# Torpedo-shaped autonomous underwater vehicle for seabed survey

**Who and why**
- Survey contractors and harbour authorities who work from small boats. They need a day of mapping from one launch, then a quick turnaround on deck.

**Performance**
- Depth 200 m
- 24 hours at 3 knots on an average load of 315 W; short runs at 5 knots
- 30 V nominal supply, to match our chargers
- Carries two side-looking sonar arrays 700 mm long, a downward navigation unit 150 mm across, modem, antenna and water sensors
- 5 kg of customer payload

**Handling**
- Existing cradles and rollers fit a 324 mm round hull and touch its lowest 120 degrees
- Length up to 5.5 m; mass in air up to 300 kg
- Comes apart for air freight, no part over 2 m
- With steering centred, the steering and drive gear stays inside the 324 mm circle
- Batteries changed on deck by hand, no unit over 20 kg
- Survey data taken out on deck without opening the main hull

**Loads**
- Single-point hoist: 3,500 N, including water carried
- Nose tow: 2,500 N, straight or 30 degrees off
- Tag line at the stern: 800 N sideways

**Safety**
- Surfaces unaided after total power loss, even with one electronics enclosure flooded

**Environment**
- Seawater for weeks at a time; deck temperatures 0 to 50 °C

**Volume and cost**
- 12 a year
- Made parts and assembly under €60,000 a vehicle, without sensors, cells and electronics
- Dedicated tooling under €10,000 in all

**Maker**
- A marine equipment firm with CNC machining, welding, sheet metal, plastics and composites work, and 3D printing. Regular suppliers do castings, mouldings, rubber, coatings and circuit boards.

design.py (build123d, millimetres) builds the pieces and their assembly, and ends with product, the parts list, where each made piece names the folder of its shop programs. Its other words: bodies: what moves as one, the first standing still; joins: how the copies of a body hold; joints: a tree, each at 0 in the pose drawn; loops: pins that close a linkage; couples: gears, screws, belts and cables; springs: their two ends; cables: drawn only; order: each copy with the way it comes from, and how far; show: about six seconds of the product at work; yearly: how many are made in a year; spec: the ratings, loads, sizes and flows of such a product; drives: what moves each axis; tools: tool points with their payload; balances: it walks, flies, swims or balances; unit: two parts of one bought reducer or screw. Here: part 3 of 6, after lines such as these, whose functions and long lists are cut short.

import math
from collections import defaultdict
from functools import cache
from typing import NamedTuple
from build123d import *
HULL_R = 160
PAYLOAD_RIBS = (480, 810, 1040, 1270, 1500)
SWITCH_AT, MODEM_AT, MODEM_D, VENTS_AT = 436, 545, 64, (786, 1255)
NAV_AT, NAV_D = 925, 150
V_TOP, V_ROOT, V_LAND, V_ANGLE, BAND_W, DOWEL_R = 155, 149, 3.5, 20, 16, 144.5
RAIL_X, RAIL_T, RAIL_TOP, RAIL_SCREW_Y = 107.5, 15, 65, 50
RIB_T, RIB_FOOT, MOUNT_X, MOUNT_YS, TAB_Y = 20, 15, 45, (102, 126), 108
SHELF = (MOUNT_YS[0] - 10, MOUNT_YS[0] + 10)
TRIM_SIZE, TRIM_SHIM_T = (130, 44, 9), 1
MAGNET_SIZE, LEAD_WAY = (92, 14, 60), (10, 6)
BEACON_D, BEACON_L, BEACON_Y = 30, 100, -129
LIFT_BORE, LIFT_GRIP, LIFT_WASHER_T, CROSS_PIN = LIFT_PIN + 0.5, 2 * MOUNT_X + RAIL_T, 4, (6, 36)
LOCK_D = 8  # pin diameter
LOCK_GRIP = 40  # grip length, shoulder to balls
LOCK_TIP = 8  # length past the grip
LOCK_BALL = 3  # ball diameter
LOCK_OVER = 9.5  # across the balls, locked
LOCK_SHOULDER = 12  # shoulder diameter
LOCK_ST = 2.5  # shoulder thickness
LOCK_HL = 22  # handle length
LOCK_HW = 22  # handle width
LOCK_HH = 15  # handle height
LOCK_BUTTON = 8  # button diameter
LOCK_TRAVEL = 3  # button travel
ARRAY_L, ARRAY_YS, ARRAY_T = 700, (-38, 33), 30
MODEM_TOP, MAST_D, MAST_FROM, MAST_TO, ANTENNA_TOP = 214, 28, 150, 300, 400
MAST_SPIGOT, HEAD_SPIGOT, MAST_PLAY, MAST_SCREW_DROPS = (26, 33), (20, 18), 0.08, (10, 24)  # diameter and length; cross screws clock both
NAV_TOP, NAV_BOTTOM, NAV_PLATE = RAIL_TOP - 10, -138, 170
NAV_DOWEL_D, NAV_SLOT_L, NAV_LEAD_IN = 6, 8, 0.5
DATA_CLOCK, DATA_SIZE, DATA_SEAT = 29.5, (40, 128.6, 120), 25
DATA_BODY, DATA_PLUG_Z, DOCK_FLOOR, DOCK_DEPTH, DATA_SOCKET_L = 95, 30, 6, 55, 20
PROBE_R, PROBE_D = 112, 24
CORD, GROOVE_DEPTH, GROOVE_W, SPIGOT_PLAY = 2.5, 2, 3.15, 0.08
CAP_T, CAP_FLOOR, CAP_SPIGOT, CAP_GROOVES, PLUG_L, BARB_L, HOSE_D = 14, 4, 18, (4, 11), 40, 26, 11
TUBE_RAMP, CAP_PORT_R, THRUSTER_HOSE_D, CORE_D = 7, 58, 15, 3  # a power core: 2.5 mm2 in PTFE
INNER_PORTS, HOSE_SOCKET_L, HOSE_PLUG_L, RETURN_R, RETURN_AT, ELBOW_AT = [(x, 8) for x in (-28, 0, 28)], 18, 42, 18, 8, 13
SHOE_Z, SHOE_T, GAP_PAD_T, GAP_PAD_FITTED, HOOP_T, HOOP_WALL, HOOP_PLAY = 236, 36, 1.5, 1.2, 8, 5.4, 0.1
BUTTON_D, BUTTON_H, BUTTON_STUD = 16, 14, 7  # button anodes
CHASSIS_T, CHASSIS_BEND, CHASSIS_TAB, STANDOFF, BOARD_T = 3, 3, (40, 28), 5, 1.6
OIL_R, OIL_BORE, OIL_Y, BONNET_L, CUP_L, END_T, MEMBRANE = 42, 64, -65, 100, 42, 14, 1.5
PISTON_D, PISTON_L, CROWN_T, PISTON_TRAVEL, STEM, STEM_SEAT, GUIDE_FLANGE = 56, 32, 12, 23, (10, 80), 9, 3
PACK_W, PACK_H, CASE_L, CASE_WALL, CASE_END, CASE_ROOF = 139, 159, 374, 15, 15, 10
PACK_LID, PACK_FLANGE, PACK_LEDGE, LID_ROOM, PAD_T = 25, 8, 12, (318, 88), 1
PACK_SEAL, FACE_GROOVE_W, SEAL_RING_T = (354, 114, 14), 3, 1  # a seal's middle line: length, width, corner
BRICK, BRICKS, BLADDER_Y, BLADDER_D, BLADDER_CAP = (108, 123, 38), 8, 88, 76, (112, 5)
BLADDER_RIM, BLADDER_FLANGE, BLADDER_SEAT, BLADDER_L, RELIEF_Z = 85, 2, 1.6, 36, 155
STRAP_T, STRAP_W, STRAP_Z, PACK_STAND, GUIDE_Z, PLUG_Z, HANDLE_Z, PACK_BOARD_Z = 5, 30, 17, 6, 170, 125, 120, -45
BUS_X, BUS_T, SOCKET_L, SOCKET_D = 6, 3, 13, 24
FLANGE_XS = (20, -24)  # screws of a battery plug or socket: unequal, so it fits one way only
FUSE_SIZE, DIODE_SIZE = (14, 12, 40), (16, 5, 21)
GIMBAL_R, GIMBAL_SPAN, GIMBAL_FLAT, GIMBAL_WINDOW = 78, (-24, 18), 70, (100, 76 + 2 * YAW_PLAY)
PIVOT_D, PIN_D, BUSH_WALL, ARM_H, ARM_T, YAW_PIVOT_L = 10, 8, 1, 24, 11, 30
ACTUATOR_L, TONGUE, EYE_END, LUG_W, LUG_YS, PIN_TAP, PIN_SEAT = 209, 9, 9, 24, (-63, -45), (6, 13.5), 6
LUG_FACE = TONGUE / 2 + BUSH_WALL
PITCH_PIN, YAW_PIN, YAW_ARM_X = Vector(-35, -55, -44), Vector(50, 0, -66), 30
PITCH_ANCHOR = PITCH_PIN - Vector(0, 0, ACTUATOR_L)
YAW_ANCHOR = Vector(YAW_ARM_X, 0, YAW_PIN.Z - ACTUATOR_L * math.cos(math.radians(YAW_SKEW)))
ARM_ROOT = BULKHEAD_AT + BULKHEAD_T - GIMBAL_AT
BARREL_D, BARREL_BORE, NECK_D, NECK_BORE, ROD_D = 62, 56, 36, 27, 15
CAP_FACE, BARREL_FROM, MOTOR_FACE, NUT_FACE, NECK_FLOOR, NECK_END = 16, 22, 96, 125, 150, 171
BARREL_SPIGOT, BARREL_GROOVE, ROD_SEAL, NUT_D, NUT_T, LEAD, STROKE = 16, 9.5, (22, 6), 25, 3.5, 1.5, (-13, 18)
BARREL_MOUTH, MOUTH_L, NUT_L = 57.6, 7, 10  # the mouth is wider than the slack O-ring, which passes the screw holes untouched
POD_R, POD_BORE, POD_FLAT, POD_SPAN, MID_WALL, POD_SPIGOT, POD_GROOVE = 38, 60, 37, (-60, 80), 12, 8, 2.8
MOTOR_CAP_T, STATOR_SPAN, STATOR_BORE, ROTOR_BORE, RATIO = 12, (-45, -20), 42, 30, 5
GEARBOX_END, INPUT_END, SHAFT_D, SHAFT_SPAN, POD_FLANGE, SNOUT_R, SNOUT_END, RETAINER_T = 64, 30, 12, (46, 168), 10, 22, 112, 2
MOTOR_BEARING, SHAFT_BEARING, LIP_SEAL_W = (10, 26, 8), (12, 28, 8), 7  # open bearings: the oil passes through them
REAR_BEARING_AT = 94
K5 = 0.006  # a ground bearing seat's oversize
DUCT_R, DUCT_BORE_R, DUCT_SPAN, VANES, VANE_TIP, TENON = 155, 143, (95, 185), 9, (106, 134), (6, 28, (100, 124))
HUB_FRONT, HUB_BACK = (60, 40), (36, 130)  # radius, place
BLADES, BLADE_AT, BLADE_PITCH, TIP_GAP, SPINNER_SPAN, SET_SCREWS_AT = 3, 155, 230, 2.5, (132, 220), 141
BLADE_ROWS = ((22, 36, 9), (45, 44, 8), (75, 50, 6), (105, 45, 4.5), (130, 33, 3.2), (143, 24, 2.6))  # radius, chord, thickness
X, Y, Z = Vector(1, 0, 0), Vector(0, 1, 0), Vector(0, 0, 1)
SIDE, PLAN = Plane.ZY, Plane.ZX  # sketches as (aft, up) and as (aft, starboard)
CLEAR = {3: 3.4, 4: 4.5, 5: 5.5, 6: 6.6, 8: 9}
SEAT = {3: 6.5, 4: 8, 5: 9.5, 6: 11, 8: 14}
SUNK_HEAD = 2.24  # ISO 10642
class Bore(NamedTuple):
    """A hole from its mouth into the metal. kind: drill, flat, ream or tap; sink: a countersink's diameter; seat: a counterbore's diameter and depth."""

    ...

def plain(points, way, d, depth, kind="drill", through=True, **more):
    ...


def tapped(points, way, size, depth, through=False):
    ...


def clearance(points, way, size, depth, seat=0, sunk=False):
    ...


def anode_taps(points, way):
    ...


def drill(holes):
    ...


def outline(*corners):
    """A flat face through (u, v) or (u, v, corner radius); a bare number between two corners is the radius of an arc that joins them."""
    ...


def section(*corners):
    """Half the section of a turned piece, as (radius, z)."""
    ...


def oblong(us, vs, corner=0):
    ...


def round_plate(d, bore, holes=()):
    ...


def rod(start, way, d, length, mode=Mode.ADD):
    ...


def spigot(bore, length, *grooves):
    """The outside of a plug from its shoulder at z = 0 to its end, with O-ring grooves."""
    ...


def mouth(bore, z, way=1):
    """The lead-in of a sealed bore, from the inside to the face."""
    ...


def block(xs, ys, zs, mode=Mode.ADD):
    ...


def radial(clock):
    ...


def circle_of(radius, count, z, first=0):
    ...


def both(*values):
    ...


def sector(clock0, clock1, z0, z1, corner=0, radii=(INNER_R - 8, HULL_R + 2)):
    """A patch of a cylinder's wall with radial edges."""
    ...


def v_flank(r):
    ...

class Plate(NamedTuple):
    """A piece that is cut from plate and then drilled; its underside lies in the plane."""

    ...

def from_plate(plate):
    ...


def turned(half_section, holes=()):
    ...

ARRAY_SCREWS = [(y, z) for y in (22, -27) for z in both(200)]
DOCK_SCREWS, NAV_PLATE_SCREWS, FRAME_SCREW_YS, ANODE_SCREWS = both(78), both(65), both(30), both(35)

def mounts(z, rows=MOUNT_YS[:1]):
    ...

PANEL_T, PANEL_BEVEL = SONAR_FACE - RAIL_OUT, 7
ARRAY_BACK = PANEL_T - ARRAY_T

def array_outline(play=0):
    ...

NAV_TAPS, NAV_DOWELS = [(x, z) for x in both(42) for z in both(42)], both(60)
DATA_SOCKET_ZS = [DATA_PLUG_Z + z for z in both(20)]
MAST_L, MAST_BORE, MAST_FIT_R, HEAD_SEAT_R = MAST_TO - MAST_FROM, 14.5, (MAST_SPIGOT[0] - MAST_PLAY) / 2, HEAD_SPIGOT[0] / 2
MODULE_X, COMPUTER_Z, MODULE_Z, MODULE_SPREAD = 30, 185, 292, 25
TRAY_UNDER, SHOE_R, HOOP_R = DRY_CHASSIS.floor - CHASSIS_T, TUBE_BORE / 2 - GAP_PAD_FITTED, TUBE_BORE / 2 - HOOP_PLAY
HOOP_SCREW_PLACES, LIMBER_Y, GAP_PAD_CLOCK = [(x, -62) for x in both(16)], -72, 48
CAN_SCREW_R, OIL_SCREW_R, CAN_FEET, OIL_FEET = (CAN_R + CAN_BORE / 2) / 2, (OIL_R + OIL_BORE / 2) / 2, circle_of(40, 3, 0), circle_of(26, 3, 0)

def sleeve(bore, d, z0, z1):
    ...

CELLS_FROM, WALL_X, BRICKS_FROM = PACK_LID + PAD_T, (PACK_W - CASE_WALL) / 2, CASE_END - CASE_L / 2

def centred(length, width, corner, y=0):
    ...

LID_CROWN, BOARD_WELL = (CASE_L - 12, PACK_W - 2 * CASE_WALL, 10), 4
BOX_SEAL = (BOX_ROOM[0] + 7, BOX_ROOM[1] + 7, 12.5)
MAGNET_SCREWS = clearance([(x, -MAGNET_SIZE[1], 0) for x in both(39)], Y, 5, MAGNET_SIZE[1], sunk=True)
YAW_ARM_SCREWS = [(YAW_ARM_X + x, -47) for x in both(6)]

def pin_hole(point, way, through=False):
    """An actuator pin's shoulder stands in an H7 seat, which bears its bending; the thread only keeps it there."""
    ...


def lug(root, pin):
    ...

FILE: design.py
def make_anchor_lug():
    return lug(ARM_ROOT, PITCH_ANCHOR)


YAW_ARM_HOLES = pin_hole(YAW_ANCHOR - Y * LUG_FACE, -Y) + tapped([(x, y, GIMBAL_SPAN[0]) for x, y in YAW_ARM_SCREWS], -Z, 5, 12)


def make_yaw_arm():
    root, pin, under = GIMBAL_SPAN[0], YAW_ANCHOR.Z, -BARREL_D / 2 - 2
    top = [(root, -40), (-85, -40, 40), (-130, under, 40), (pin + 8, under, 6), (pin + 8, -LUG_FACE), (pin - 8, -LUG_FACE)]
    with BuildPart() as arm:
        extrude(SIDE.offset(-YAW_ARM_X) * outline(*top, (pin - 8, -45, 10), (-85, -55, 40), (root, -55)), LUG_W / 2, both=True)
        drill(YAW_ARM_HOLES)
    return arm.part


# ---- Actuators

SHOULDER, OIL_WAY, MOUTH_END, MOUTH_WALL = MOTOR_FACE + 6, 2, BARREL_FROM + MOUTH_L, (BARREL_D - BARREL_MOUTH) / 2
ACTUATOR_BODY = section(
    *((BARREL_BORE / 2, MOUTH_END + 2.2), (BARREL_MOUTH / 2, MOUTH_END), (BARREL_MOUTH / 2, BARREL_FROM + 0.4), (BARREL_MOUTH / 2 + 0.4, BARREL_FROM)),
    *((BARREL_D / 2, BARREL_FROM), (BARREL_D / 2, SHOULDER - 1), (BARREL_D / 2 - 1, SHOULDER), (NECK_D / 2, SHOULDER), (NECK_D / 2, NECK_END)),
    *((ROD_SEAL[0] / 2 + 0.3, NECK_END), (ROD_SEAL[0] / 2, NECK_END - 0.8), (ROD_SEAL[0] / 2, NECK_END - ROD_SEAL[1])),
    *((ROD_D / 2 + BUSH_WALL, NECK_END - ROD_SEAL[1]), (ROD_D / 2 + BUSH_WALL, NECK_FLOOR + BUSH_WALL), (NECK_BORE / 2, NECK_FLOOR + BUSH_WALL)),
    *((NECK_BORE / 2, MOTOR_FACE), (BARREL_BORE / 2, MOTOR_FACE)),
)
NEMA_17 = [(x, y) for x in both(15.5) for y in both(15.5)]  # NEMA 17 flange
MOTOR_BOLTS = clearance([(x, y, SHOULDER) for x, y in NEMA_17], -Z, 3, SHOULDER - MOTOR_FACE)
BARREL_CLOCKS, GLAND_SCREW_R, NUT_SCREW_R = (0, 120, 240), 14.5, 9.5
BARREL_SCREWS = [h for c in BARREL_CLOCKS for h in clearance([radial(c) * BARREL_D / 2 + Z * (BARREL_FROM + 4.5)], -radial(c), 3, MOUTH_WALL)]
ACTUATOR_BODY_HOLES = MOTOR_BOLTS + BARREL_SCREWS + tapped(circle_of(GLAND_SCREW_R, 3, NECK_END), -Z, 3, 7)
PILOT_R = BARREL_MOUTH / 2 - SPIGOT_PLAY
ACTUATOR_PLUG = [(PILOT_R, BARREL_FROM), (PILOT_R, MOUTH_END), *((r, z + MOUTH_END) for r, z in spigot(BARREL_BORE, BARREL_SPIGOT - MOUTH_L, BARREL_GROOVE - MOUTH_L))]
ACTUATOR_CAP = section(
    *((0, -EYE_END), (ROD_D / 2 - 1, -EYE_END), (ROD_D / 2, 1 - EYE_END), (ROD_D / 2, CAP_FACE), (BARREL_D / 2 - 0.6, CAP_FACE), (BARREL_D / 2, CAP_FACE + 0.6), (BARREL_D / 2, BARREL_FROM)),
    *ACTUATOR_PLUG,
    (0, ACTUATOR_PLUG[-1][1]),
)
ACTUATOR_PORT = tapped([(18.5, 0, CAP_FACE)], Z, 12, ACTUATOR_PLUG[-1][1] - CAP_FACE, True)
TONGUE_L = 14  # from the pin to the end of the flats


def eye_bore(z):
    return plain([(0, TONGUE / 2, z)], -Y, PIN_D + 2 * BUSH_WALL, TONGUE, "ream")


ACTUATOR_ANODE = anode_taps([radial(-60) * 20 + Z * CAP_FACE], Z)
ACTUATOR_CAP_HOLES = ACTUATOR_PORT + ACTUATOR_ANODE + eye_bore(0) + [Bore(h.at + h.way * MOUTH_WALL, h.way, 3, 7, "tap", False) for h in BARREL_SCREWS]
ROD_FLANGE, ROD_HOLLOW, ROD_END = NUT_FACE + 6.5, NUT_FACE + 43, ACTUATOR_L + EYE_END
ACTUATOR_ROD = section(
    *((5.2, NUT_FACE), (NUT_D / 2, NUT_FACE), (NUT_D / 2, ROD_FLANGE), (ROD_D / 2 - 0.02, ROD_FLANGE), (ROD_D / 2 - 0.02, ROD_END - 3), (ROD_D / 2 - 1.1, ROD_END)),
    *((0, ROD_END), (0, ROD_HOLLOW), (4.25, ROD_HOLLOW), (4.25, NUT_FACE + NUT_L + 0.5), (5.2, NUT_FACE + NUT_L + 0.5)),
)
ROD_VENT = plain([(ROD_D / 2, 0, ROD_FLANGE + 2.5)], -X, 4, ROD_D)  # lets the oil behind the screw's end pass the nut
ACTUATOR_ROD_HOLES = eye_bore(ACTUATOR_L) + ROD_VENT + tapped(circle_of(NUT_SCREW_R, 3, NUT_FACE), Z, 3, ROD_FLANGE - NUT_FACE, True)
GLAND_SCREWS = clearance(circle_of(GLAND_SCREW_R, 3, RETAINER_T), -Z, 3, RETAINER_T)
SEAL_PLATE = Plate(round_plate(NECK_D + 1, ROD_D + 0.6, GLAND_SCREWS), RETAINER_T)


def oil_way():
    """Lets the oil that the rod displaces pass under the motor's flange."""
    return Plane.XY.offset(MOTOR_FACE) * oblong((-9, BARREL_BORE / 2 - 0.7), (-9, 9), 8.5)


def make_actuator_body():
    with BuildPart() as body:
        revolve(ACTUATOR_BODY, Axis.Z)
        extrude(oil_way(), OIL_WAY, mode=Mode.SUBTRACT)
        drill(ACTUATOR_BODY_HOLES)
    return body.part


def with_tongue(half_section, pin, holes):
    with BuildPart() as piece:
        revolve(half_section, Axis.Z)
        for side in (1, -1):
            block(both(ROD_D), (side * TONGUE / 2, side * ROD_D), (pin - TONGUE_L, pin + TONGUE_L), Mode.SUBTRACT)
        drill(holes)
    return piece.part


def make_actuator_cap():
    return with_tongue(ACTUATOR_CAP, 0, ACTUATOR_CAP_HOLES)


def make_actuator_rod():
    return with_tongue(ACTUATOR_ROD, ACTUATOR_L, ACTUATOR_ROD_HOLES)


def make_seal_plate():
    return from_plate(SEAL_PLATE)


# ---- Thruster

POD_SCREW_R, GEARBOX_SCREW_R, RETAINER_SCREW_R = (POD_R + POD_BORE / 2) / 2, 21, 18
BEARING_FLOOR = MOTOR_BEARING[2] - MID_WALL
THRUSTER_CARRIER = section(
    *mouth(POD_BORE, POD_SPAN[0]),
    *((POD_R, POD_SPAN[0]), (POD_R, POD_SPAN[1])),
    *mouth(POD_BORE, POD_SPAN[1], -1)[::-1],
    *((POD_BORE / 2, MID_WALL), (11, MID_WALL), (11, BEARING_FLOOR), (MOTOR_BEARING[1] / 2, BEARING_FLOOR), (MOTOR_BEARING[1] / 2, 0.5 - MID_WALL)),
    *((MOTOR_BEARING[1] / 2 + 0.5, -MID_WALL), (POD_BORE / 2 - 1, -MID_WALL), (POD_BORE / 2 - 1, STATOR_SPAN[1]), (POD_BORE / 2, STATOR_SPAN[1])),
)
GEARBOX_BOLTS = clearance(circle_of(GEARBOX_SCREW_R, 4, -MID_WALL, 45), Z, 4, 2 * MID_WALL, sunk=True)
YAW_PIVOTS = [h for side in (1, -1) for h in tapped([Y * side * POD_FLAT], Y * -side, 8, 15)]
CARRIER_END_HOLES = GEARBOX_BOLTS + [h for z, way in zip(POD_SPAN, (Z, -Z)) for h in tapped(circle_of(POD_SCREW_R, 4, z, 45), way, 4, 12)]


def make_thruster_carrier():
    with BuildPart() as carrier:
        revolve(THRUSTER_CARRIER, Axis.Z)
        block(both(POD_R + 1), both(POD_FLAT), POD_SPAN, Mode.INTERSECT)
        drill(CARRIER_END_HOLES + YAW_PIVOTS)
    return carrier.part


POD_PLUG = spigot(POD_BORE, POD_SPIGOT, POD_GROOVE)
HORN_R = YAW_PIN.X + 12
MOTOR_CAP = section(
    *((0, -MOTOR_CAP_T), (HORN_R, -MOTOR_CAP_T), (HORN_R, 0)),
    *POD_PLUG,
    *((MOTOR_BEARING[1] / 2 + 0.5, POD_SPIGOT), (MOTOR_BEARING[1] / 2, POD_SPIGOT - 0.5), (MOTOR_BEARING[1] / 2, -0.1), (11, -0.1), (11, -2), (0, -2)),
)
MOTOR_CAP_SCREWS = clearance(circle_of(POD_SCREW_R, 4, -MOTOR_CAP_T, 45), Z, 4, MOTOR_CAP_T)
MOTOR_PORT, MOTOR_ANODE = tapped([(0, 20.5, -MOTOR_CAP_T)], Z, 14, 10.3), anode_taps([(0, -19, -MOTOR_CAP_T)], Z)
MOTOR_WAY = plain([MOTOR_PORT[0].at], Z, 10, MOTOR_CAP_T + POD_SPIGOT)

MOTOR_CAP_HOLES = MOTOR_CAP_SCREWS + MOTOR_WAY + MOTOR_PORT + MOTOR_ANODE + pin_hole(YAW_PIN - Y * LUG_FACE - Z * POD_SPAN[0], -Y, True)


def motor_cap_outline():
    with BuildSketch() as flange:
        Circle(POD_R)
        add(outline((0, -LUG_FACE), (0, -25), (YAW_PIN.X + 7, -25, 5), (YAW_PIN.X + 7, -LUG_FACE, 1)))  # the yaw horn
        fillet([v for v in flange.vertices() if abs(math.hypot(v.X, v.Y) - POD_R) < 0.01 and v.Y < -1], 3.2)
    return flange.sketch


def make_motor_cap():
    with BuildPart() as cap:
        revolve(MOTOR_CAP, Axis.Z)
        extrude(motor_cap_outline(), MOTOR_CAP_T, both=True, mode=Mode.INTERSECT)
        drill(MOTOR_CAP_HOLES)
    return cap.part


SNOUT_L, SEAT_R, REAR_BEARING_END = SNOUT_END - POD_SPAN[1], SHAFT_BEARING[1] / 2, REAR_BEARING_AT + SHAFT_BEARING[2]
SEAT_FLOOR = POD_SPAN[1] - REAR_BEARING_END - 0.1  # both bearings lie in one bore
BEARING_HOUSING = section(
    *((SEAT_R + 0.4, -SNOUT_L), (SNOUT_R, -SNOUT_L), (SNOUT_R, -POD_FLANGE), (POD_R - 0.4, -POD_FLANGE), (POD_R, 0.4 - POD_FLANGE), (POD_R, 0)),
    *POD_PLUG,
    *((SEAT_R + 0.5, POD_SPIGOT), (SEAT_R, POD_SPIGOT - 0.5), (SEAT_R, SEAT_FLOOR), (12, SEAT_FLOOR), (12, LIP_SEAL_W - SNOUT_L), (SEAT_R, LIP_SEAL_W - SNOUT_L), (SEAT_R, 1.1 - SNOUT_L)),
)
HUB_CLOCKS, HUB_SCREWS_AT = (0, 120, 240), POD_SPAN[1] + POD_FLANGE / 2
SNOUT_SCREWS = clearance(circle_of(POD_SCREW_R, 4, -POD_FLANGE, 45), Z, 4, POD_FLANGE)
BEARING_HOUSING_HOLES = [
    *SNOUT_SCREWS,
    *tapped(circle_of(RETAINER_SCREW_R, 3, POD_SPIGOT), -Z, 3, 7),
    *tapped(circle_of(RETAINER_SCREW_R, 3, -SNOUT_L), Z, 3, 7),
    *(h for c in HUB_CLOCKS for h in tapped([radial(c) * POD_R - Z * POD_FLANGE / 2], -radial(c), 4, 10)),
]
RETAINER_SCREWS = clearance(circle_of(RETAINER_SCREW_R, 3, RETAINER_T), -Z, 3, RETAINER_T)
RETAINER = Plate(round_plate(2 * SNOUT_R, 24, RETAINER_SCREWS), RETAINER_T)


def make_bearing_housing():
    return turned(BEARING_HOUSING, BEARING_HOUSING_HOLES)


def make_retainer():
    return from_plate(RETAINER)


JOURNAL_R, INPUT_R, INPUT_FLAT = (MOTOR_BEARING[0] + K5) / 2, 3.98, (3.3, MID_WALL)
ROTOR_SHAFT = section(
    *((0, POD_SPAN[0]), (JOURNAL_R - 0.5, POD_SPAN[0]), (JOURNAL_R, POD_SPAN[0] + 0.5), (JOURNAL_R, POD_SPAN[0] + POD_SPIGOT), (6.5, POD_SPAN[0] + POD_SPIGOT)),
    *((6.5, STATOR_SPAN[0] - 1), (ROTOR_BORE / 2 - 0.5, STATOR_SPAN[0] - 1), (ROTOR_BORE / 2 - 0.02, STATOR_SPAN[0]), (ROTOR_BORE / 2 - 0.02, STATOR_SPAN[1])),
    *((17, STATOR_SPAN[1]), (17, STATOR_SPAN[1] + 3), (6.5, STATOR_SPAN[1] + 3), (6.5, -MID_WALL), (JOURNAL_R, -MID_WALL), (JOURNAL_R, BEARING_FLOOR)),
    *((INPUT_R, BEARING_FLOOR + 2), (INPUT_R, INPUT_END - 0.5), (INPUT_R - 0.5, INPUT_END), (0, INPUT_END)),
)


def make_rotor_shaft():
    with BuildPart() as shaft:
        revolve(ROTOR_SHAFT, Axis.Z)
        block(both(5), (INPUT_FLAT[0], 5), (INPUT_FLAT[1], INPUT_END), Mode.SUBTRACT)
    return shaft.part


SHAFT_R, CIRCLIP_AT, SHAFT_FLAT = SHAFT_D / 2, POD_SPAN[1] - POD_SPIGOT, 5
DRIVE_FLAT_END, HUB_FLATS_FROM, BEARING_SEAT_R = GEARBOX_END + 3, SPINNER_SPAN[0] - 2, (SHAFT_D + K5) / 2
PROPELLER_SHAFT = section(
    *((0, SHAFT_SPAN[0]), (SHAFT_R - 0.6, SHAFT_SPAN[0]), (SHAFT_R, SHAFT_SPAN[0] + 0.6)),
    *((SHAFT_R, CIRCLIP_AT - 1.1), (5.75, CIRCLIP_AT - 1.1), (5.75, CIRCLIP_AT), (BEARING_SEAT_R, CIRCLIP_AT)),  # groove to DIN 471
    *((BEARING_SEAT_R, POD_SPAN[1]), (7.5, POD_SPAN[1]), (7.5, REAR_BEARING_AT), (BEARING_SEAT_R, REAR_BEARING_AT)),
    *((BEARING_SEAT_R, REAR_BEARING_END), (SHAFT_R, REAR_BEARING_END + 1)),
    *((SHAFT_R, SHAFT_SPAN[1] - 2), (SHAFT_R - 0.8, SHAFT_SPAN[1]), (0, SHAFT_SPAN[1])),
)
PROPELLER_SHAFT_HOLES = tapped([Z * SHAFT_SPAN[1]], -Z, 5, 12)


def hub_flats(height, start, mode):
    """The three flats that turn the propeller."""
    for clock in HUB_CLOCKS:
        extrude(Rot(0, 0, -clock) * Pos(Z * start) * oblong((-4, 4), (height, height + 2)), SHAFT_SPAN[1] + 1 - start, mode=mode)


def make_propeller_shaft():
    with BuildPart() as shaft:
        revolve(PROPELLER_SHAFT, Axis.Z)
        block(both(7), (SHAFT_FLAT, 7), (SHAFT_SPAN[0], DRIVE_FLAT_END), Mode.SUBTRACT)
        hub_flats(SHAFT_FLAT, HUB_FLATS_FROM, Mode.SUBTRACT)
        drill(PROPELLER_SHAFT_HOLES)
    return shaft.part


def hub_r(z):
    return HUB_FRONT[0] + (HUB_BACK[0] - HUB_FRONT[0]) * (z - HUB_FRONT[1]) / (HUB_BACK[1] - HUB_FRONT[1])


VANE_CLOCKS, VANE_SCREW_AT = [(k + 0.5) * 360 / VANES for k in range(VANES)], VANE_TIP[0] + 10
HUB_SCREWS = [h for c in HUB_CLOCKS for h in clearance([radial(c) * 49 + Z * HUB_SCREWS_AT], -radial(c), 4, 11, seat=7)]


def make_stator_hub():
    bore, snout, step = POD_R + 0.2, SNOUT_R + 1, POD_SPAN[1] + POD_FLANGE + 5
    inside = [(SHAFT_R + 2, HUB_BACK[1]), (SHAFT_R + 2, SNOUT_END + 6), (snout, SNOUT_END + 6), (snout, step), (bore, step), (bore, 31), (bore + 1, 30)]
    with BuildPart() as hub:
        revolve(section((HUB_FRONT[0], 37, 2), HUB_FRONT, HUB_BACK, *inside), Axis.Z)
        with Locations(*(Rot(0, 0, -c) * Pos(0, TENON[1] + 14.7, sum(TENON[2]) / 2) for c in VANE_CLOCKS)):
            Box(TENON[0] + 0.3, 30, TENON[2][1] - TENON[2][0] + 0.3, mode=Mode.SUBTRACT)
        drill(HUB_SCREWS)
    return hub.part


def foil(chord, thickness, camber=0):
    """A blade section about its mid-chord, with a round nose toward -u and a blunt tail."""
    rows = ((0.02, 0.2), (0.1, 0.39), (0.3, 0.5), (0.6, 0.38), (1, 0.45 / thickness))
    upper, lower = ([(chord * (u - 0.5), side * thickness * v + 4 * camber * chord * u * (1 - u)) for u, v in rows] for side in (1, -1))
    with BuildSketch() as flat:
        with BuildLine():
            Spline(*upper[::-1], (-chord / 2, 0), *lower)
            Line(lower[-1], upper[-1])
        make_face()
    return flat.face()


VANE_INSERT = plain([(0, DUCT_BORE_R - 0.3, VANE_SCREW_AT)], -Y, 4, 10, "flat", False)


def make_stator_vane():
    """Skewed to swirl the water against the propeller, which offsets its roll torque."""
    rows = ((34, 102, 52, 10, 8), (80, 109.5, 42, 8.7, 5), (DUCT_BORE_R + 1, sum(VANE_TIP) / 2, VANE_TIP[1] - VANE_TIP[0], 7, 3))
    with BuildPart() as vane:
        loft([Pos(0, r, z) * Rot(0, -skew, 0) * (PLAN * foil(chord, thick)) for r, z, chord, thick, skew in rows])
        revolve(section((hub_r(60) + 0.1, 60), (DUCT_BORE_R - 0.05, 60), (DUCT_BORE_R - 0.05, 140), (hub_r(140) + 0.1, 140)), Axis.Z, mode=Mode.INTERSECT)
        extrude(SIDE * outline((TENON[2][0], TENON[1]), (TENON[2][1], TENON[1]), *((z, hub_r(z) + 0.6) for z in TENON[2][::-1])), TENON[0] / 2, both=True)
        drill(VANE_INSERT)
    return vane.part


DUCT_NOSE_R = DUCT_R - 5.5
DUCT = section(
    *((DUCT_NOSE_R - 3.5, DUCT_SPAN[0], 3.5), (DUCT_NOSE_R + 3.5, DUCT_SPAN[0], 3.5), (DUCT_R, DUCT_SPAN[0] + 10, 40), (DUCT_R, DUCT_SPAN[0] + 42, 180)),
    *((DUCT_BORE_R + 2.5, DUCT_SPAN[1], 0.8), (DUCT_BORE_R, DUCT_SPAN[1], 0.8), (DUCT_BORE_R, DUCT_SPAN[0] + 7.5, 16)),
)
DUCT_HOLES = [h for c in VANE_CLOCKS for h in clearance([radial(c) * DUCT_R + Z * VANE_SCREW_AT], -radial(c), 3, DUCT_R - DUCT_BORE_R, sunk=True)]


def make_duct():
    return turned(DUCT, DUCT_HOLES)


SPINNER_R = HUB_BACK[0] - 0.5
SET_SCREW_L = 25
PROPELLER_INSERTS = [Bore(radial(c) * (SHAFT_FLAT + SET_SCREW_L) + Z * SET_SCREWS_AT, -radial(c), 6, 8) for c in HUB_CLOCKS]
PROPELLER_HOLES = [Bore(h.at - h.way * 4, h.way, CLEAR[5], SET_SCREW_L + 4, seat=(h.d, h.depth + 4)) for h in PROPELLER_INSERTS]
PROPELLER_SCREW = clearance([Z * SPINNER_SPAN[1]], -Z, 5, SPINNER_SPAN[1] - SHAFT_SPAN[1], seat=SPINNER_SPAN[1] - SHAFT_SPAN[1] - 10)


def make_propeller():
    """Right-handed: it drives ahead when it turns clockwise, seen from astern."""
    (front, tip), bore = SPINNER_SPAN, SHAFT_R + 0.1
    with BuildPart() as blade:
        twists = [90 - math.degrees(math.atan(BLADE_PITCH / (2 * math.pi * r))) for r, _, _ in BLADE_ROWS]
        loft([Pos(0, r, BLADE_AT) * Rot(0, -twist, 0) * (PLAN * foil(chord, thick, -0.02)) for (r, chord, thick), twist in zip(BLADE_ROWS, twists)])
        rod(Z * front, Z, 2 * (DUCT_BORE_R - TIP_GAP), tip - front, Mode.INTERSECT)
    with BuildPart() as propeller:
        revolve(section((bore + 0.8, front), (SPINNER_R, front), -300, (8, tip, 3), (0, tip), (0, SHAFT_SPAN[1]), (bore, SHAFT_SPAN[1]), (bore, front + 0.8)), Axis.Z)
        with PolarLocations(0, BLADES, 60):
            add(blade.part)
        hub_flats(SHAFT_FLAT + 0.1, front + 1, Mode.ADD)
        drill(PROPELLER_HOLES + PROPELLER_SCREW)
    return propeller.part


# ---- Bought pieces


def hexagon(across, z0, z1, mode=Mode.ADD):
    corners = [tuple(p)[:2] for p in circle_of(across / math.sqrt(3), 6, 0)]
    extrude(Plane.XY.offset(z0) * outline(*corners), z1 - z0, mode=mode)


def screw(size, length, head, key, top, deep):
    r = size / 2
    with BuildPart() as piece:
        revolve(section((0, -length), (0.8 * r, -length), (r, 0.2 * r - length), *head, (0, top)), Axis.Z)
        hexagon(key, top - deep, top, Mode.SUBTRACT)
    return piece.part


def make_cap_screw(size, length):
    r, key = {3: (2.75, 2.5), 4: (3.5, 3), 5: (4.25, 4), 6: (5, 5), 8: (6.5, 6)}[size]
    return screw(size, length, [(size / 2, 0), (r, 0), (r, 0.9 * size), (0.9 * r, size)], key, size, 0.55 * size)


def make_sealing_screw():
    return make_cap_screw(3, 10)


def make_button_screw(size, length):
    head = [(size / 2, 0), (0.95 * size, 0), (0.95 * size, 0.08 * size), -size, (0.4 * size, 0.55 * size)]
    return screw(size, length, head, {3: 2, 4: 2.5, 5: 3}[size], 0.55 * size, 0.35 * size)


def make_flange_screw():
    return screw(5, 12, [(2.5, 0), (5.9, 0), (5.9, 1), (4.3, 1), -5, (2, 2.75)], 3, 2.75, 1.8)


def make_sunk_screw(size, length):
    r = SUNK_HEAD * size / 2
    return screw(size, length, [(size / 2, size / 2 - r), (r, 0)], {3: 2, 4: 2.5, 5: 3, 6: 4, 8: 5}[size], 0, 0.44 * size)


def make_set_screw(size, length):
    return screw(size, length, [(size / 2, 0)], size / 2, 0, 0.6 * size)


SHOULDER_THREADS = {PIN_D: (6, 11), PIVOT_D: (8, 13)}  # ISO 7379: thread and its length


def make_shoulder_screw(d, length):
    (size, thread), (head, high, key), r, under = SHOULDER_THREADS[d], {8: (6.5, 5.5, 4), 10: (8, 7, 5)}[d], d / 2 - 0.02, length + 0.2
    return screw(size, thread, [(size / 2, 0), (r, 0), (r, under), (head, under), (head, under + high - 0.5), (head - 0.5, under + high)], key, under + high, 0.6 * high)


def flanged_bush(bore, length, flange):
    r, t = bore / 2, BUSH_WALL
    return turned(section((r, t), (r, t - length), (r + t - 0.3, t - length), (r + t, t + 0.5 - length), (r + t, 0), (flange / 2, 0), (flange / 2, t)))


def make_pivot_bush():
    return flanged_bush(PIVOT_D, 12, 18)


def make_eye_bush():
    return flanged_bush(PIN_D, 10, 15)


def make_rod_bush():
    return flanged_bush(ROD_D, 12, 23)


def make_o_ring(bore):
    with BuildPart() as ring:
        Torus(bore / 2 + CORD / 2, CORD / 2)
    return ring.part


def face_seal(length, width, corner):
    with BuildPart() as ring:
        with BuildSketch(Plane.XY.shift_origin((width / 2, 0, 0))):
            Circle(CORD / 2)
        sweep(path=centred(length, width, corner).outer_wire())
    return ring.part


def make_pack_seal():
    return face_seal(*PACK_SEAL)


def make_junction_seal():
    return face_seal(*BOX_SEAL)


def dowel(d, length):
    r, lead = d / 2, d / 10
    return turned(section((0, 0), (r - lead, 0), (r, lead), (r, length - lead), (r - lead, length), (0, length)))


def make_dowel():
    return dowel(4, 16)


def make_piston_stem():
    return dowel(*STEM)


def make_insert(size, length):
    return sleeve(size, size + 1, -length, 0)


def make_standoff():
    return sleeve(3, 4.2, 0, CHASSIS_T + STANDOFF)


WASHER_T = 1.6


def make_washer():
    return sleeve(6.4, 12, 0, WASHER_T)


def make_trim_weight(thick=TRIM_SIZE[2]):
    wide, high, _ = TRIM_SIZE
    return from_plate(Plate(oblong(both(wide / 2), (SHELF[0], SHELF[0] + high), 5), thick, holes=clearance(mounts(0, MOUNT_YS[1:]), Z, 8, thick)))


def make_lock_nut():
    with BuildPart() as nut:
        hexagon(13, 0, 6.8)
        rod(Z * 6.8, Z, 12, 2.4)
        Hole(4)
    return nut.part


def make_lock_pin():
    up, down = (Align.CENTER, Align.CENTER, Align.MIN), (Align.CENTER, Align.CENTER, Align.MAX)
    with BuildPart() as pin:
        Cylinder(LOCK_D / 2, LOCK_GRIP + LOCK_TIP, align=down)
        chamfer(pin.edges().sort_by(Axis.Z)[0], 0.15 * LOCK_D)
        Cylinder(LOCK_SHOULDER / 2, LOCK_ST, align=up)
        Cylinder(LOCK_D / 2, LOCK_ST + LOCK_HH / 2, align=up)  # the stem, fast in the handle
        side = LOCK_OVER / 2 - LOCK_BALL / 2
        with Locations((side, 0, -LOCK_GRIP - LOCK_BALL / 2), (-side, 0, -LOCK_GRIP - LOCK_BALL / 2)):
            Sphere(LOCK_BALL / 2)
    return pin.part


def make_lock_handle():
    with BuildPart() as handle:
        with BuildSketch(Plane.XY.offset(LOCK_ST)):
            RectangleRounded(LOCK_HL, LOCK_HW, LOCK_HW / 2 - 0.01)
        extrude(amount=LOCK_HH)
        fillet(handle.faces().sort_by(Axis.Z)[-1].edges() + handle.faces().sort_by(Axis.Z)[0].edges(), 1.5)
        with Locations((0, 0, LOCK_ST)):
            Cylinder(LOCK_D / 2, LOCK_HH, mode=Mode.SUBTRACT)
        with Locations((0, 0, LOCK_ST + LOCK_HH)):  # the button's pocket
            Cylinder(LOCK_BUTTON / 2 + 0.15, 2 * (LOCK_TRAVEL + 2.2), mode=Mode.SUBTRACT)
    return handle.part


def make_lock_button():
    with BuildPart() as button:
        with Locations((0, 0, LOCK_ST + LOCK_HH - 2)):
            Cylinder(LOCK_BUTTON / 2, LOCK_TRAVEL + 3, align=(Align.CENTER, Align.CENTER, Align.MIN))
        fillet(button.edges().sort_by(Axis.Z)[-1], 0.6)
    return button.part


def make_lift_washer():
    return sleeve(25, 44, 0, LIFT_WASHER_T)


def make_spring_pin():
    d, length = CROSS_PIN
    with BuildPart() as pin:
        Cylinder(d / 2, length)
        chamfer(pin.edges().filter_by(GeomType.CIRCLE), 0.6)
        Hole(d / 2 - 1.2)
        block((0, d), both(0.3), both(length), Mode.SUBTRACT)
    return pin.part


BAND_LUG_X, BAND_LUG, BAND_RIVETS = HULL_R - 1, (13, 25), (-32, 10, 52)
BAND_SCREW = clearance([(BAND_LUG_X, BAND_LUG[1], 0)], -Y, 5, BAND_LUG[1] - BAND_LUG[0])
BAND_TAP = tapped([(-BAND_LUG_X, BAND_LUG[0], 0)], Y, 5, BAND_LUG[1] - BAND_LUG[0], True)


def make_band_half():
    low, high, out = V_ROOT + 1.5, V_TOP + 1.5, HULL_R - 0.4
    side = [(high, v_flank(high) + 0.02), (low, v_flank(low) + 0.02), (low, BAND_W / 2), (out, BAND_W / 2)]
    with BuildPart() as band:
        revolve(Rot(0, 0, 2) * section(*side, *((r, -z) for r, z in side[::-1])), Axis.Z, 176)
        for turn in (1, -1):
            add(sector(*sorted((turn * 64, turn * 74)), -2, 2, radii=(out - 1.5, out + 1)), mode=Mode.SUBTRACT)
            extrude(Pos(X * turn * BAND_LUG_X) * centred(12, 8.8, 3, BAND_LUG[0]), BAND_LUG[1] - BAND_LUG[0])
            rod((turn * BAND_LUG_X, BAND_LUG[1], 0), Y, SEAT[5], 30, Mode.SUBTRACT)
            rod((turn * BAND_LUG_X, BAND_LUG[0], 0), -Y, CLEAR[5], BAND_LUG[0], Mode.SUBTRACT)
        for clock in BAND_RIVETS:
            rod(radial(clock) * (out - 0.8), radial(clock), 4, 2, Mode.SUBTRACT)
        drill(BAND_SCREW + BAND_TAP)
    return band.part


SHACKLE_AT, SHACKLE_X, SHACKLE_L = Vector(0, 176, 199.6), 13, 32


def make_shackle():
    with BuildPart() as bow:
        with BuildLine(PLAN) as path:
            Line((0, SHACKLE_X), (-SHACKLE_L, SHACKLE_X))
            ThreePointArc((-SHACKLE_L, SHACKLE_X), (-SHACKLE_L - SHACKLE_X, 0), (-SHACKLE_L, -SHACKLE_X))
            Line((-SHACKLE_L, -SHACKLE_X), (0, -SHACKLE_X))
        with BuildSketch(Plane.XY.shift_origin((SHACKLE_X, 0, 0))):
            Circle(4.5)
        sweep(path=path.wire())
        for x in both(SHACKLE_X):
            rod(X * (x - 5), X, 21, 10)
        rod((0, 0, 0), X, 10, 20, Mode.SUBTRACT)
        rod((0, 0, 0), -X, 10.4, 20, Mode.SUBTRACT)
    return bow.part


def make_shackle_pin():
    with BuildPart() as pin:
        rod(X * (SHACKLE_X + 7), -X, 10, 2 * SHACKLE_X + 12)
        rod(X * (-SHACKLE_X - 5), -X, 15, 4)
        rod((-SHACKLE_X - 14, -2.5, 0), Y, 15, 5)
        rod((-SHACKLE_X - 15, -3, 0), Y, 4, 6, Mode.SUBTRACT)
    return pin.part


def make_wet_connector(sleeve_d=18):
    """A bulkhead connector with its moulded plug and locking sleeve."""
    r = sleeve_d / 2
    with BuildPart() as connector:
        revolve(section((0, -12), (6, -12), (6, 1), (r - 1.5, 1), (r - 1.5, 8), (r, 8), (r, 24), (r - 1.5, 25), (r - 3, PLUG_L), (0, PLUG_L)), Axis.Z)
        hexagon(16, 0, 6)
    return connector.part


def make_shore_plug():
    """Moulded onto its cable, and capped by a dummy plug."""
    with BuildPart() as plug:
        revolve(section((0, -12), (12, -12), (12, 1), (9, 1), (9, 24), (7.5, 25), (6, PLUG_L), (0, PLUG_L)), Axis.Z)
        hexagon(27, 0, 6)
    return plug.part


def make_port_plug():
    return screw(12, 12, [(6, 0), (8.5, 0), (8.5, 3)], 6, 3, 7)


def valve(size, thread, across, high):
    with BuildPart() as body:
        rod((0, 0, 0), -Z, size, thread)
        hexagon(across, 0, 6)
        rod((0, 0, 0), Z, across - 1, high)
        chamfer(body.edges().sort_by(Axis.Z)[-1], 1)
    return body.part


def make_fill_valve():
    return valve(8, 8, 12, 24)


def make_relief_valve():
    return valve(12, CASE_ROOF, 17, 16)


def make_box_relief_valve():
    return valve(12, 12, 17, 18)


def make_seal_ring():
    return sleeve(8.7, 14, 0, SEAL_RING_T)


HOSE_FITTINGS = {HOSE_D: (12, 10, 6.4, 16), THRUSTER_HOSE_D: (14, 8, 9.5, 20)}  # by hose: the stud's thread and length, bore, a coupling's thread


def hose_tail(hose, start, end):
    """A barbed tail along Z, with its collar and crimp sleeve."""
    r, out, bore, root = hose / 2 - 1.5, hose / 2, HOSE_FITTINGS[hose][2] / 2, end - 20
    barbs = [p for z in (end - 14, end - 9, end - 4) for p in ((r, z), (r + 0.5, z), (r, z + 4))]
    return Solid.revolve(section((bore, start), (out + 0.8, start), (out + 0.8, end - 3), (out, end - 3), (out, root), (r, root), *barbs, (bore, end)), 360, Axis.Z)


def hose_stud(hose, across):
    size, thread, *_ = HOSE_FITTINGS[hose]
    rod((0, 0, 0), -Z, size, thread)
    hexagon(across, 0, 6)


def hose_barb(hose):
    with BuildPart() as barb:
        hose_stud(hose, hose + 4)
        add(hose_tail(hose, 5, BARB_L))
        Hole(HOSE_FITTINGS[hose][2] / 2)
    return barb.part


def make_hose_barb():
    return hose_barb(HOSE_D)


def make_thruster_barb():
    return hose_barb(THRUSTER_HOSE_D)


def make_hose_elbow():
    _, thread, bore, _ = HOSE_FITTINGS[HOSE_D]
    with BuildPart() as elbow:
        hose_stud(HOSE_D, HOSE_D + 4)
        block(both(6.5), (-5, 6), (6, ELBOW_AT + 6.5))
        add(Pos(Z * ELBOW_AT) * Rot(90, 0, 0) * hose_tail(HOSE_D, 4, BARB_L))
        rod(Z * -thread, Z, bore, thread + ELBOW_AT + 4, Mode.SUBTRACT)
        rod(Z * ELBOW_AT, -Y, bore - 0.4, BARB_L, Mode.SUBTRACT)
    return elbow.part


def make_return_bend():
    """Turns the yaw actuator's hose aft over its barrel, into a free loop that takes the ring's swing."""
    _, thread, bore, _ = HOSE_FITTINGS[HOSE_D]
    with BuildPart() as bend:
        hose_stud(HOSE_D, HOSE_D + 4)
        rod((0, 0, 0), Z, 13, RETURN_AT)
        rod(Z * -thread, Z, bore, thread + RETURN_AT, Mode.SUBTRACT)
        revolve(Plane.XY.offset(RETURN_AT) * round_plate(9.5, bore), Axis((0, RETURN_R, RETURN_AT), -X), 180)
        add(Pos(0, 2 * RETURN_R, RETURN_AT) * Rot(180, 0, 0) * hose_tail(HOSE_D, 0, BARB_L))
    return bend.part


SOCKET_FLOOR, PLUG_SLEEVE = 7, (8, HOSE_SOCKET_L + 3)


def hose_socket(hose):
    *_, bore, thread = HOSE_FITTINGS[hose]
    with BuildPart() as socket:
        hose_stud(hose, thread + 1)
        rod((0, 0, 0), Z, thread, HOSE_SOCKET_L)
        rod(Z * SOCKET_FLOOR, Z, hose, HOSE_SOCKET_L, Mode.SUBTRACT)
        Hole(bore / 2)
    return socket.part


def hose_plug(hose):
    (*_, bore, thread), (low, high), r = HOSE_FITTINGS[hose], PLUG_SLEEVE, (hose - SPIGOT_PLAY) / 2
    nose = [(bore / 2, low), (r - 0.5, low), (r, low + 0.5), (r, HOSE_SOCKET_L)]
    with BuildPart() as plug:
        revolve(section(*nose, (thread / 2, HOSE_SOCKET_L), (thread / 2, low), (thread / 2 + 2, low), (thread / 2 + 2, high, 1), (bore / 2, high)), Axis.Z)
        add(hose_tail(hose, high, HOSE_PLUG_L))
    return plug.part


def make_hose_socket():
    return hose_socket(HOSE_D)


def make_hose_plug():
    return hose_plug(HOSE_D)


def make_thruster_socket():
    return hose_socket(THRUSTER_HOSE_D)


def make_thruster_plug():
    return hose_plug(THRUSTER_HOSE_D)


def make_board_bumper():
    return turned(section((0, 0), (5, 0), (5, BOARD_WELL, 1), (0, BOARD_WELL)))


def make_gap_pad():
    with BuildPart() as pad:
        add(sector(180 - GAP_PAD_CLOCK, 180 + GAP_PAD_CLOCK, 0.5 - SHOE_T / 2, SHOE_T / 2 - 0.5, radii=(SHOE_R, SHOE_R + GAP_PAD_T)))
    return pad.part


def make_button_anode():
    with BuildPart() as anode:
        rod((0, 0, 0), Z, BUTTON_D, BUTTON_H)
        chamfer(anode.edges().sort_by(Axis.Z)[-1], 1)
        block(both(BUTTON_D), both(0.8), (BUTTON_H - 2.5, BUTTON_H), Mode.SUBTRACT)
        rod((0, 0, 0), -Z, 5, BUTTON_STUD)
    return anode.part


def make_anode():
    with BuildPart() as anode:
        extrude(SIDE * oblong((-55, 55), (-22, 22), 10), -18)
        drill(ANODE_BOLTS)
    return anode.part


ANODE_BOLTS = clearance([(18, 0, z) for z in ANODE_SCREWS], -X, 6, 18, seat=10)
ARRAY_TAPS = tapped([(ARRAY_BACK, y, z) for y, z in ARRAY_SCREWS], X, 6, 14)
ARRAY_PLUG = -RAIL_T - 4


def array_window():
    return SIDE.offset(-PANEL_T) * oblong((-120, 120), (ARRAY_YS[0] + 3, 13), 3)


WINDOW_ZS = both(224)


def make_sonar_array():
    with BuildPart() as array:
        extrude(array_outline(0.3), ARRAY_T)
        for z in WINDOW_ZS:
            extrude(Pos(Z * z) * array_window(), 6, mode=Mode.SUBTRACT)
        rod(X * ARRAY_BACK, -X, 18, ARRAY_BACK - ARRAY_PLUG)
        drill(ARRAY_TAPS)
    return array.part


def make_sonar_window():
    with BuildPart() as window:
        extrude(array_window(), 6)
    return window.part


NAV_UNIT_TAPS, NAV_PLUG = tapped([(x, NAV_TOP, z) for x, z in NAV_TAPS], -Y, 6, 12), Vector(0, 30, NAV_D / 2 + 20)


def make_navigation_unit():
    with BuildPart() as unit:
        rod(Y * NAV_TOP, -Y, NAV_D, NAV_TOP - NAV_BOTTOM)
        chamfer(unit.edges().sort_by(Axis.Y)[0], 10)
        for turn in range(45, 360, 90):
            beam = (Y * -1).rotate(Axis.X, 22).rotate(Axis.Y, turn)
            rod(Y * (NAV_BOTTOM + 92) + beam * 70, beam, 48, 32)
        for z in NAV_DOWELS:
            rod((0, NAV_TOP, z), Y, NAV_DOWEL_D - 0.04, 8)
        rod(NAV_PLUG, -Z, 18, 25)
        drill(NAV_UNIT_TAPS)
    return unit.part


MODEM_FOOT, MODEM_WELL = 50, 16


def make_acoustic_modem():
    r = MODEM_D / 2
    return turned(section((0, MODEM_FOOT), (8, MODEM_FOOT), (8, 70), (r, 70, 2), (r, MODEM_TOP, 1.5), (r - 4, MODEM_TOP, 1), (r - 4, MODEM_TOP - MODEM_WELL), (0, MODEM_TOP - MODEM_WELL)))


def make_modem_transducer():
    r, floor = MODEM_D / 2 - 4, MODEM_TOP - MODEM_WELL
    return turned(section((0, floor), (r, floor), (r, floor + 7), (9, floor + 7), (8, floor + 13, 4), (0, floor + 13)))


SWITCH_BACK = PAYLOAD_RIBS[0] - RIB_T / 2 - SWITCH_AT
KEY_W, KEY_FLOOR, KEEPER_T = 13.6, HULL_R - 3, 1.5
SWITCH_BOLTS = clearance(mounts(SWITCH_BACK - 4), Z, 8, 4)


def keeper_outline():
    return centred(36, 10, 2, KEY_FLOOR)


def make_deck_switch():
    with BuildPart() as switch:
        extrude(centred(42, 38, 3, SHELF[0]), HULL_R + 2 - SHELF[0])
        block(both(MOUNT_X + 11), SHELF, (SWITCH_BACK - 4, SWITCH_BACK))
        block(both(14), SHELF, (0, SWITCH_BACK))
        block(both(KEY_W / 2 + 0.2), (KEY_FLOOR, HULL_R + 3), both(22), Mode.SUBTRACT)  # takes the magnet key
        extrude(keeper_outline(), -KEEPER_T, mode=Mode.SUBTRACT)
        drill(SWITCH_BOLTS)
    return switch.part


def make_switch_keeper():
    with BuildPart() as keeper:
        extrude(keeper_outline(), -KEEPER_T)
    return keeper.part


def make_magnet_key():
    with BuildPart() as key:
        extrude(centred(40, KEY_W, 3, KEY_FLOOR), 7)
        chamfer(key.edges().group_by(Axis.Y)[-1], 1)
    return key.part


def make_release_magnet():
    wide, high, long = MAGNET_SIZE
    with BuildPart() as magnet:
        extrude(centred(long, wide, 4), -high)
        drill(MAGNET_SCREWS)
    return magnet.part


BEACON_BOLT, BEACON_Z = clearance([(0, -TAB_Y, 6)], -Z, 6, 6), BEACON_D / 2 + 3


def make_recovery_beacon():
    with BuildPart() as beacon:
        rod((-BEACON_L / 2, BEACON_Y, BEACON_Z), X, BEACON_D, BEACON_L)
        chamfer(beacon.edges().filter_by(GeomType.CIRCLE), 2)
        block(both(20), (BEACON_Y - 6, 8 - TAB_Y), (0, 6))
        drill(BEACON_BOLT)
    return beacon.part


DEPTH_BACK = PAYLOAD_RIBS[1] - RIB_T / 2 - VENTS_AT[0]
DEPTH_BOLT = clearance([(0, TAB_Y, DEPTH_BACK - 6)], Z, 6, 6)


def make_depth_sensor():
    with BuildPart() as sensor:
        rod(Y * (TAB_Y + 10), Y, 24, 32)
        rod(Y * (TAB_Y + 42), -Y, 8, 4, Mode.SUBTRACT)
        block(both(9), (TAB_Y - 8, TAB_Y + 24), (DEPTH_BACK - 6, DEPTH_BACK))
        drill(DEPTH_BOLT)
    return sensor.part


HEAD_TAPS = [h for way in (Z, -Z) for h in tapped([way * HEAD_SEAT_R - Y * HEAD_SPIGOT[1] / 2], -way, 4, 6.5, True)]


def make_antenna_head():
    top = ANTENNA_TOP - MAST_TO
    with BuildPart() as head:
        for y, length, width in ((40, 46, 36), (56, 90, 60), (top, 86, 58)):
            with BuildSketch(PLAN.offset(y)):
                SlotOverall(length, width)
        loft(ruled=True)
        fillet(head.edges().group_by(Axis.Y)[-1], 14)
        rod((0, 0, 0), Y, MAST_D + 4, 41)
        rod((0, 0, 0), -Y, HEAD_SPIGOT[0] - MAST_PLAY, HEAD_SPIGOT[1])
        drill(HEAD_TAPS)
    return head.part


def make_fluorometer():
    return turned(section((0, -84), (5, -84), (7, -70), (10, -70), (10, -27), (12, -25), (12, -3), (11, -2), (0, -2)))


def make_sound_speed_probe():
    with BuildPart() as probe:
        rod(X * -55, X, PROBE_D, 100)
        block((-48, -23), (-7, 13), both(13), Mode.SUBTRACT)  # the sound path
    return probe.part


def make_data_module():
    wide, high, long = DATA_SIZE
    with BuildPart() as module:
        extrude(centred(long, wide, 6), DATA_BODY)
        extrude(SIDE * outline((-52, DATA_BODY), (52, DATA_BODY), (52, high, 12), (-52, high, 12)), 5, both=True)  # handle
        extrude(SIDE * outline((-44, DATA_BODY), (44, DATA_BODY), (44, high - 8, 6), (-44, high - 8, 6)), 5, both=True, mode=Mode.SUBTRACT)
        rod(Z * DATA_PLUG_Z, -Y, 18, 18)
        chamfer(module.edges().sort_by(Axis.Y)[0], 1.5)
    return module.part


DATA_FLANGE_T = 5
DATA_SOCKET_SCREWS = clearance([(0, -DOCK_FLOOR - DATA_FLANGE_T, z) for z in DATA_SOCKET_ZS], Y, 3, DATA_FLANGE_T)


def make_data_socket():
    top = Vector(0, -DOCK_FLOOR, DATA_PLUG_Z)
    with BuildPart() as socket:
        extrude(Pos(top) * centred(50, 27, 6), -DATA_FLANGE_T)
        rod(top, -Y, 26, DATA_SOCKET_L)
        rod(top, -Y, 18.2, 12.5, Mode.SUBTRACT)
        drill(DATA_SOCKET_SCREWS)
    return socket.part


def module_taps(xs, zs):
    return tapped([(x, 0, z) for x in xs for z in zs], Y, 4, 8)


COMPUTER_TAPS, SMALL_MODULE_TAPS, TRANSCEIVER_TAPS = module_taps(both(MODULE_X), [0]), module_taps([0], both(MODULE_SPREAD)), module_taps(both(MODULE_X), both(MODULE_SPREAD))
MODULE_L, MODULE_H = 90, 50


def cased_module(width, taps):
    with BuildPart() as case:
        extrude(centred(MODULE_L, width, 3), MODULE_H)
        for x in range(8 - width // 2, width // 2 - 4, 8):
            block((x - 2, x + 2), (MODULE_H - 6, MODULE_H), both(MODULE_L), Mode.SUBTRACT)
        drill(taps)
    return case.part


def make_computer():
    return cased_module(96, COMPUTER_TAPS)


def make_network_switch():
    return cased_module(48, SMALL_MODULE_TAPS)


def make_radio_module():
    return cased_module(56, SMALL_MODULE_TAPS)


def make_sonar_transceiver():
    return cased_module(112, TRANSCEIVER_TAPS)


POLE_X, POLE_H, THERMISTOR_X = 30, 2, 14

def make_cell_brick():
    with BuildPart() as brick:
        extrude(centred(BRICK[2], BRICK[0], 10.5), BRICK[1])
        for x in both(POLE_X):
            rod(X * x, -Y, 10, POLE_H)
        rod(X * THERMISTOR_X, -Y, 4, POLE_H)
    return brick.part


def make_oil_bladder():
    """The cover, screwed down hard, squeezes its flange by a fifth."""
    r, t, deep, rim = BLADDER_D / 2 - 0.3, MEMBRANE, -BLADDER_L, BLADDER_RIM / 2
    return turned(section((0, deep), (r, deep, 9), (r, 0), (rim, 0), (rim, BLADDER_FLANGE), (r - t, BLADDER_FLANGE), (r - t, deep + t, 9 - t), (0, deep + t)))


def make_diaphragm():
    a, b, t = PISTON_D / 2, OIL_BORE / 2, MEMBRANE
    holes = clearance(circle_of(OIL_SCREW_R, 6, t, 30), -Z, 4, t)
    return turned(section((0, 0), (a, 0), (a, -14, 1.9), (b, -14, 1.9), (b, 0), (OIL_R, 0), (OIL_R, t), (b - 1, t), (b - 1, -13, 0.9), (a + 1, -13, 0.9), (a + 1, t), (0, t)), holes)


HANDLE_SCREWS = clearance([(x, 4, 0) for x in both(WALL_X)], -Y, 5, 4, sunk=True)


def make_pack_handle():
    side = [(46, 0), (PACK_W / 2 + 1, 0), (PACK_W / 2 + 1, 4), (52, 4), (34, 25, 14)]
    with BuildPart() as handle:
        extrude(outline(*side, *((-u, *rest) for u, *rest in side[::-1]), (-31, 19, 10), (31, 19, 10)), 11, both=True)
        drill(HANDLE_SCREWS)
    return handle.part


SOCKET_TAPS = tapped([(x, 0, -SOCKET_L) for x in both(BUS_X)], Z, 4, 8)
FLANGE_T = PACK_STAND / 2
FLANGE_SCREWS = clearance([(x, 0, FLANGE_T) for x in FLANGE_XS], -Z, 3, FLANGE_T, sunk=True)


def connector_body(length):
    """A flange, and a spigot that seals in a reamed hole."""
    extrude(oblong((FLANGE_XS[1] - 6, FLANGE_XS[0] + 6), both(16), 8), FLANGE_T)
    rod((0, 0, 0), -Z, SOCKET_D - SPIGOT_PLAY, length)


def make_battery_socket():
    with BuildPart() as socket:
        connector_body(SOCKET_L)
        revolve(section((0, 0), (8, 0), (8, 12), (7, 13), (0, 13)), Axis.Z)
        drill(SOCKET_TAPS + FLANGE_SCREWS)
    return socket.part


def make_battery_plug():
    with BuildPart() as plug:
        connector_body(PACK_LEDGE)
        revolve(section((0, FLANGE_T), (9, FLANGE_T), (8.1, FLANGE_T - 1), (8.1, -7.5), (0, -7.5)), Axis.Z, mode=Mode.SUBTRACT)
        drill(FLANGE_SCREWS)
    return plug.part


FUSE_SCREW, DIODE_SCREW = clearance([Y * -FUSE_SIZE[1]], Y, 3, FUSE_SIZE[1], seat=FUSE_SIZE[1] - DIODE_SIZE[1]), clearance([Y * -DIODE_SIZE[1]], Y, 3, DIODE_SIZE[1])


def hung_block(size, holes):
    with BuildPart() as piece:
        extrude(centred(size[2], size[0], 1), -size[1])
        drill(holes)
    return piece.part


def make_fuse_holder():
    return hung_block(FUSE_SIZE, FUSE_SCREW)


def make_shore_diode():
    return hung_block(DIODE_SIZE, DIODE_SCREW)


STEPPER_TAPS = tapped([(x, y, MOTOR_FACE) for x, y in NEMA_17], -Z, 3, 4.5)
STEPPER_BACK, SCREW_END = MOTOR_FACE - 48, MOTOR_FACE + 58
NUT_SCREWS = clearance(circle_of(NUT_SCREW_R, 3, NUT_FACE - NUT_T), Z, 3, NUT_T)


def make_stepper_motor():
    with BuildPart() as motor:
        block(both(21.15), both(21.15), (STEPPER_BACK, MOTOR_FACE))
        chamfer(motor.edges().filter_by(Axis.Z), 4.5)
        rod(Z * MOTOR_FACE, Z, 22, 9)  # holds the thrust bearings
        rod(Z * STEPPER_BACK, -Z, 24, 7)  # encoder
        rod(Z * (MOTOR_FACE - 38), Z, 8.1, 50, Mode.SUBTRACT)
        drill(STEPPER_TAPS)
    return motor.part


def make_lead_screw():
    return turned(section((0, MOTOR_FACE - 37.9), (4, MOTOR_FACE - 37.9), (4, SCREW_END - 0.8), (3.2, SCREW_END), (0, SCREW_END)))


def make_lead_nut():
    z = NUT_FACE
    return turned(section((4.05, z - NUT_T - 1.5), (5.1, z - NUT_T - 1.5), (5.1, z - NUT_T), (NUT_D / 2, z - NUT_T), (NUT_D / 2, z), (5.1, z), (5.1, z + NUT_L), (4.05, z + NUT_L)), NUT_SCREWS)


WINDING = 5


def make_motor_stator():
    (z0, z1), a, b = STATOR_SPAN, STATOR_BORE / 2, POD_BORE / 2 - 0.02
    ends = [[(a, z), (a + 1, z), (a + 1, z + way * WINDING, 2), (b - 2, z + way * WINDING, 2), (b - 2, z), (b - 0.5, z), (b, z - way * 0.5)] for z, way in ((z0, -1), (z1, 1))]
    with BuildPart() as stator:
        revolve(section(*ends[0], *ends[1][::-1]), Axis.Z)
        with Locations(Z * (z0 + z1) / 2), PolarLocations(a, 12):
            Box(1.8, 1.4, z1 - z0, mode=Mode.SUBTRACT)
    return stator.part


def make_motor_rotor():
    (z0, z1), a, b = STATOR_SPAN, ROTOR_BORE / 2, STATOR_BORE / 2 - 0.6
    return turned(section((a, z0), (b, z0), (b, z1), (a + 0.5, z1), (a, z1 - 0.5)))


GEARBOX_TAPS = tapped(circle_of(GEARBOX_SCREW_R, 4, MID_WALL, 45), Z, 4, 12)


def make_gearbox_case():
    r = POD_BORE / 2 - 0.05
    inside = [(11, GEARBOX_END), (11, GEARBOX_END - 1.9), (14.1, GEARBOX_END - 1.9), (14.1, 37.1), (10.1, 37.1), (10.1, MID_WALL + 1.9), (8, MID_WALL + 1.9)]
    return turned(section((8, MID_WALL), (r - 1, MID_WALL), (r, MID_WALL + 1), (r, GEARBOX_END), *inside), GEARBOX_TAPS)


def flatted_hub(d, z0, z1, bore, flat, start, end):
    with BuildPart() as hub:
        rod(Z * z0, Z, d, z1 - z0)
        with BuildSketch(Plane.XY.offset(start)):
            Circle(bore / 2)
            add(oblong(both(bore), (flat + 0.02, bore)), mode=Mode.SUBTRACT)
        extrude(amount=end - start, mode=Mode.SUBTRACT)
    return hub.part


def make_gearbox_input():
    return flatted_hub(20, MID_WALL + 2, 37, 8, INPUT_FLAT[0], MID_WALL, INPUT_END + 1)


def make_gearbox_output():
    return flatted_hub(28, 37.2, GEARBOX_END - 2, SHAFT_D + 0.03, SHAFT_FLAT, SHAFT_SPAN[0] - 1, DRIVE_FLAT_END)
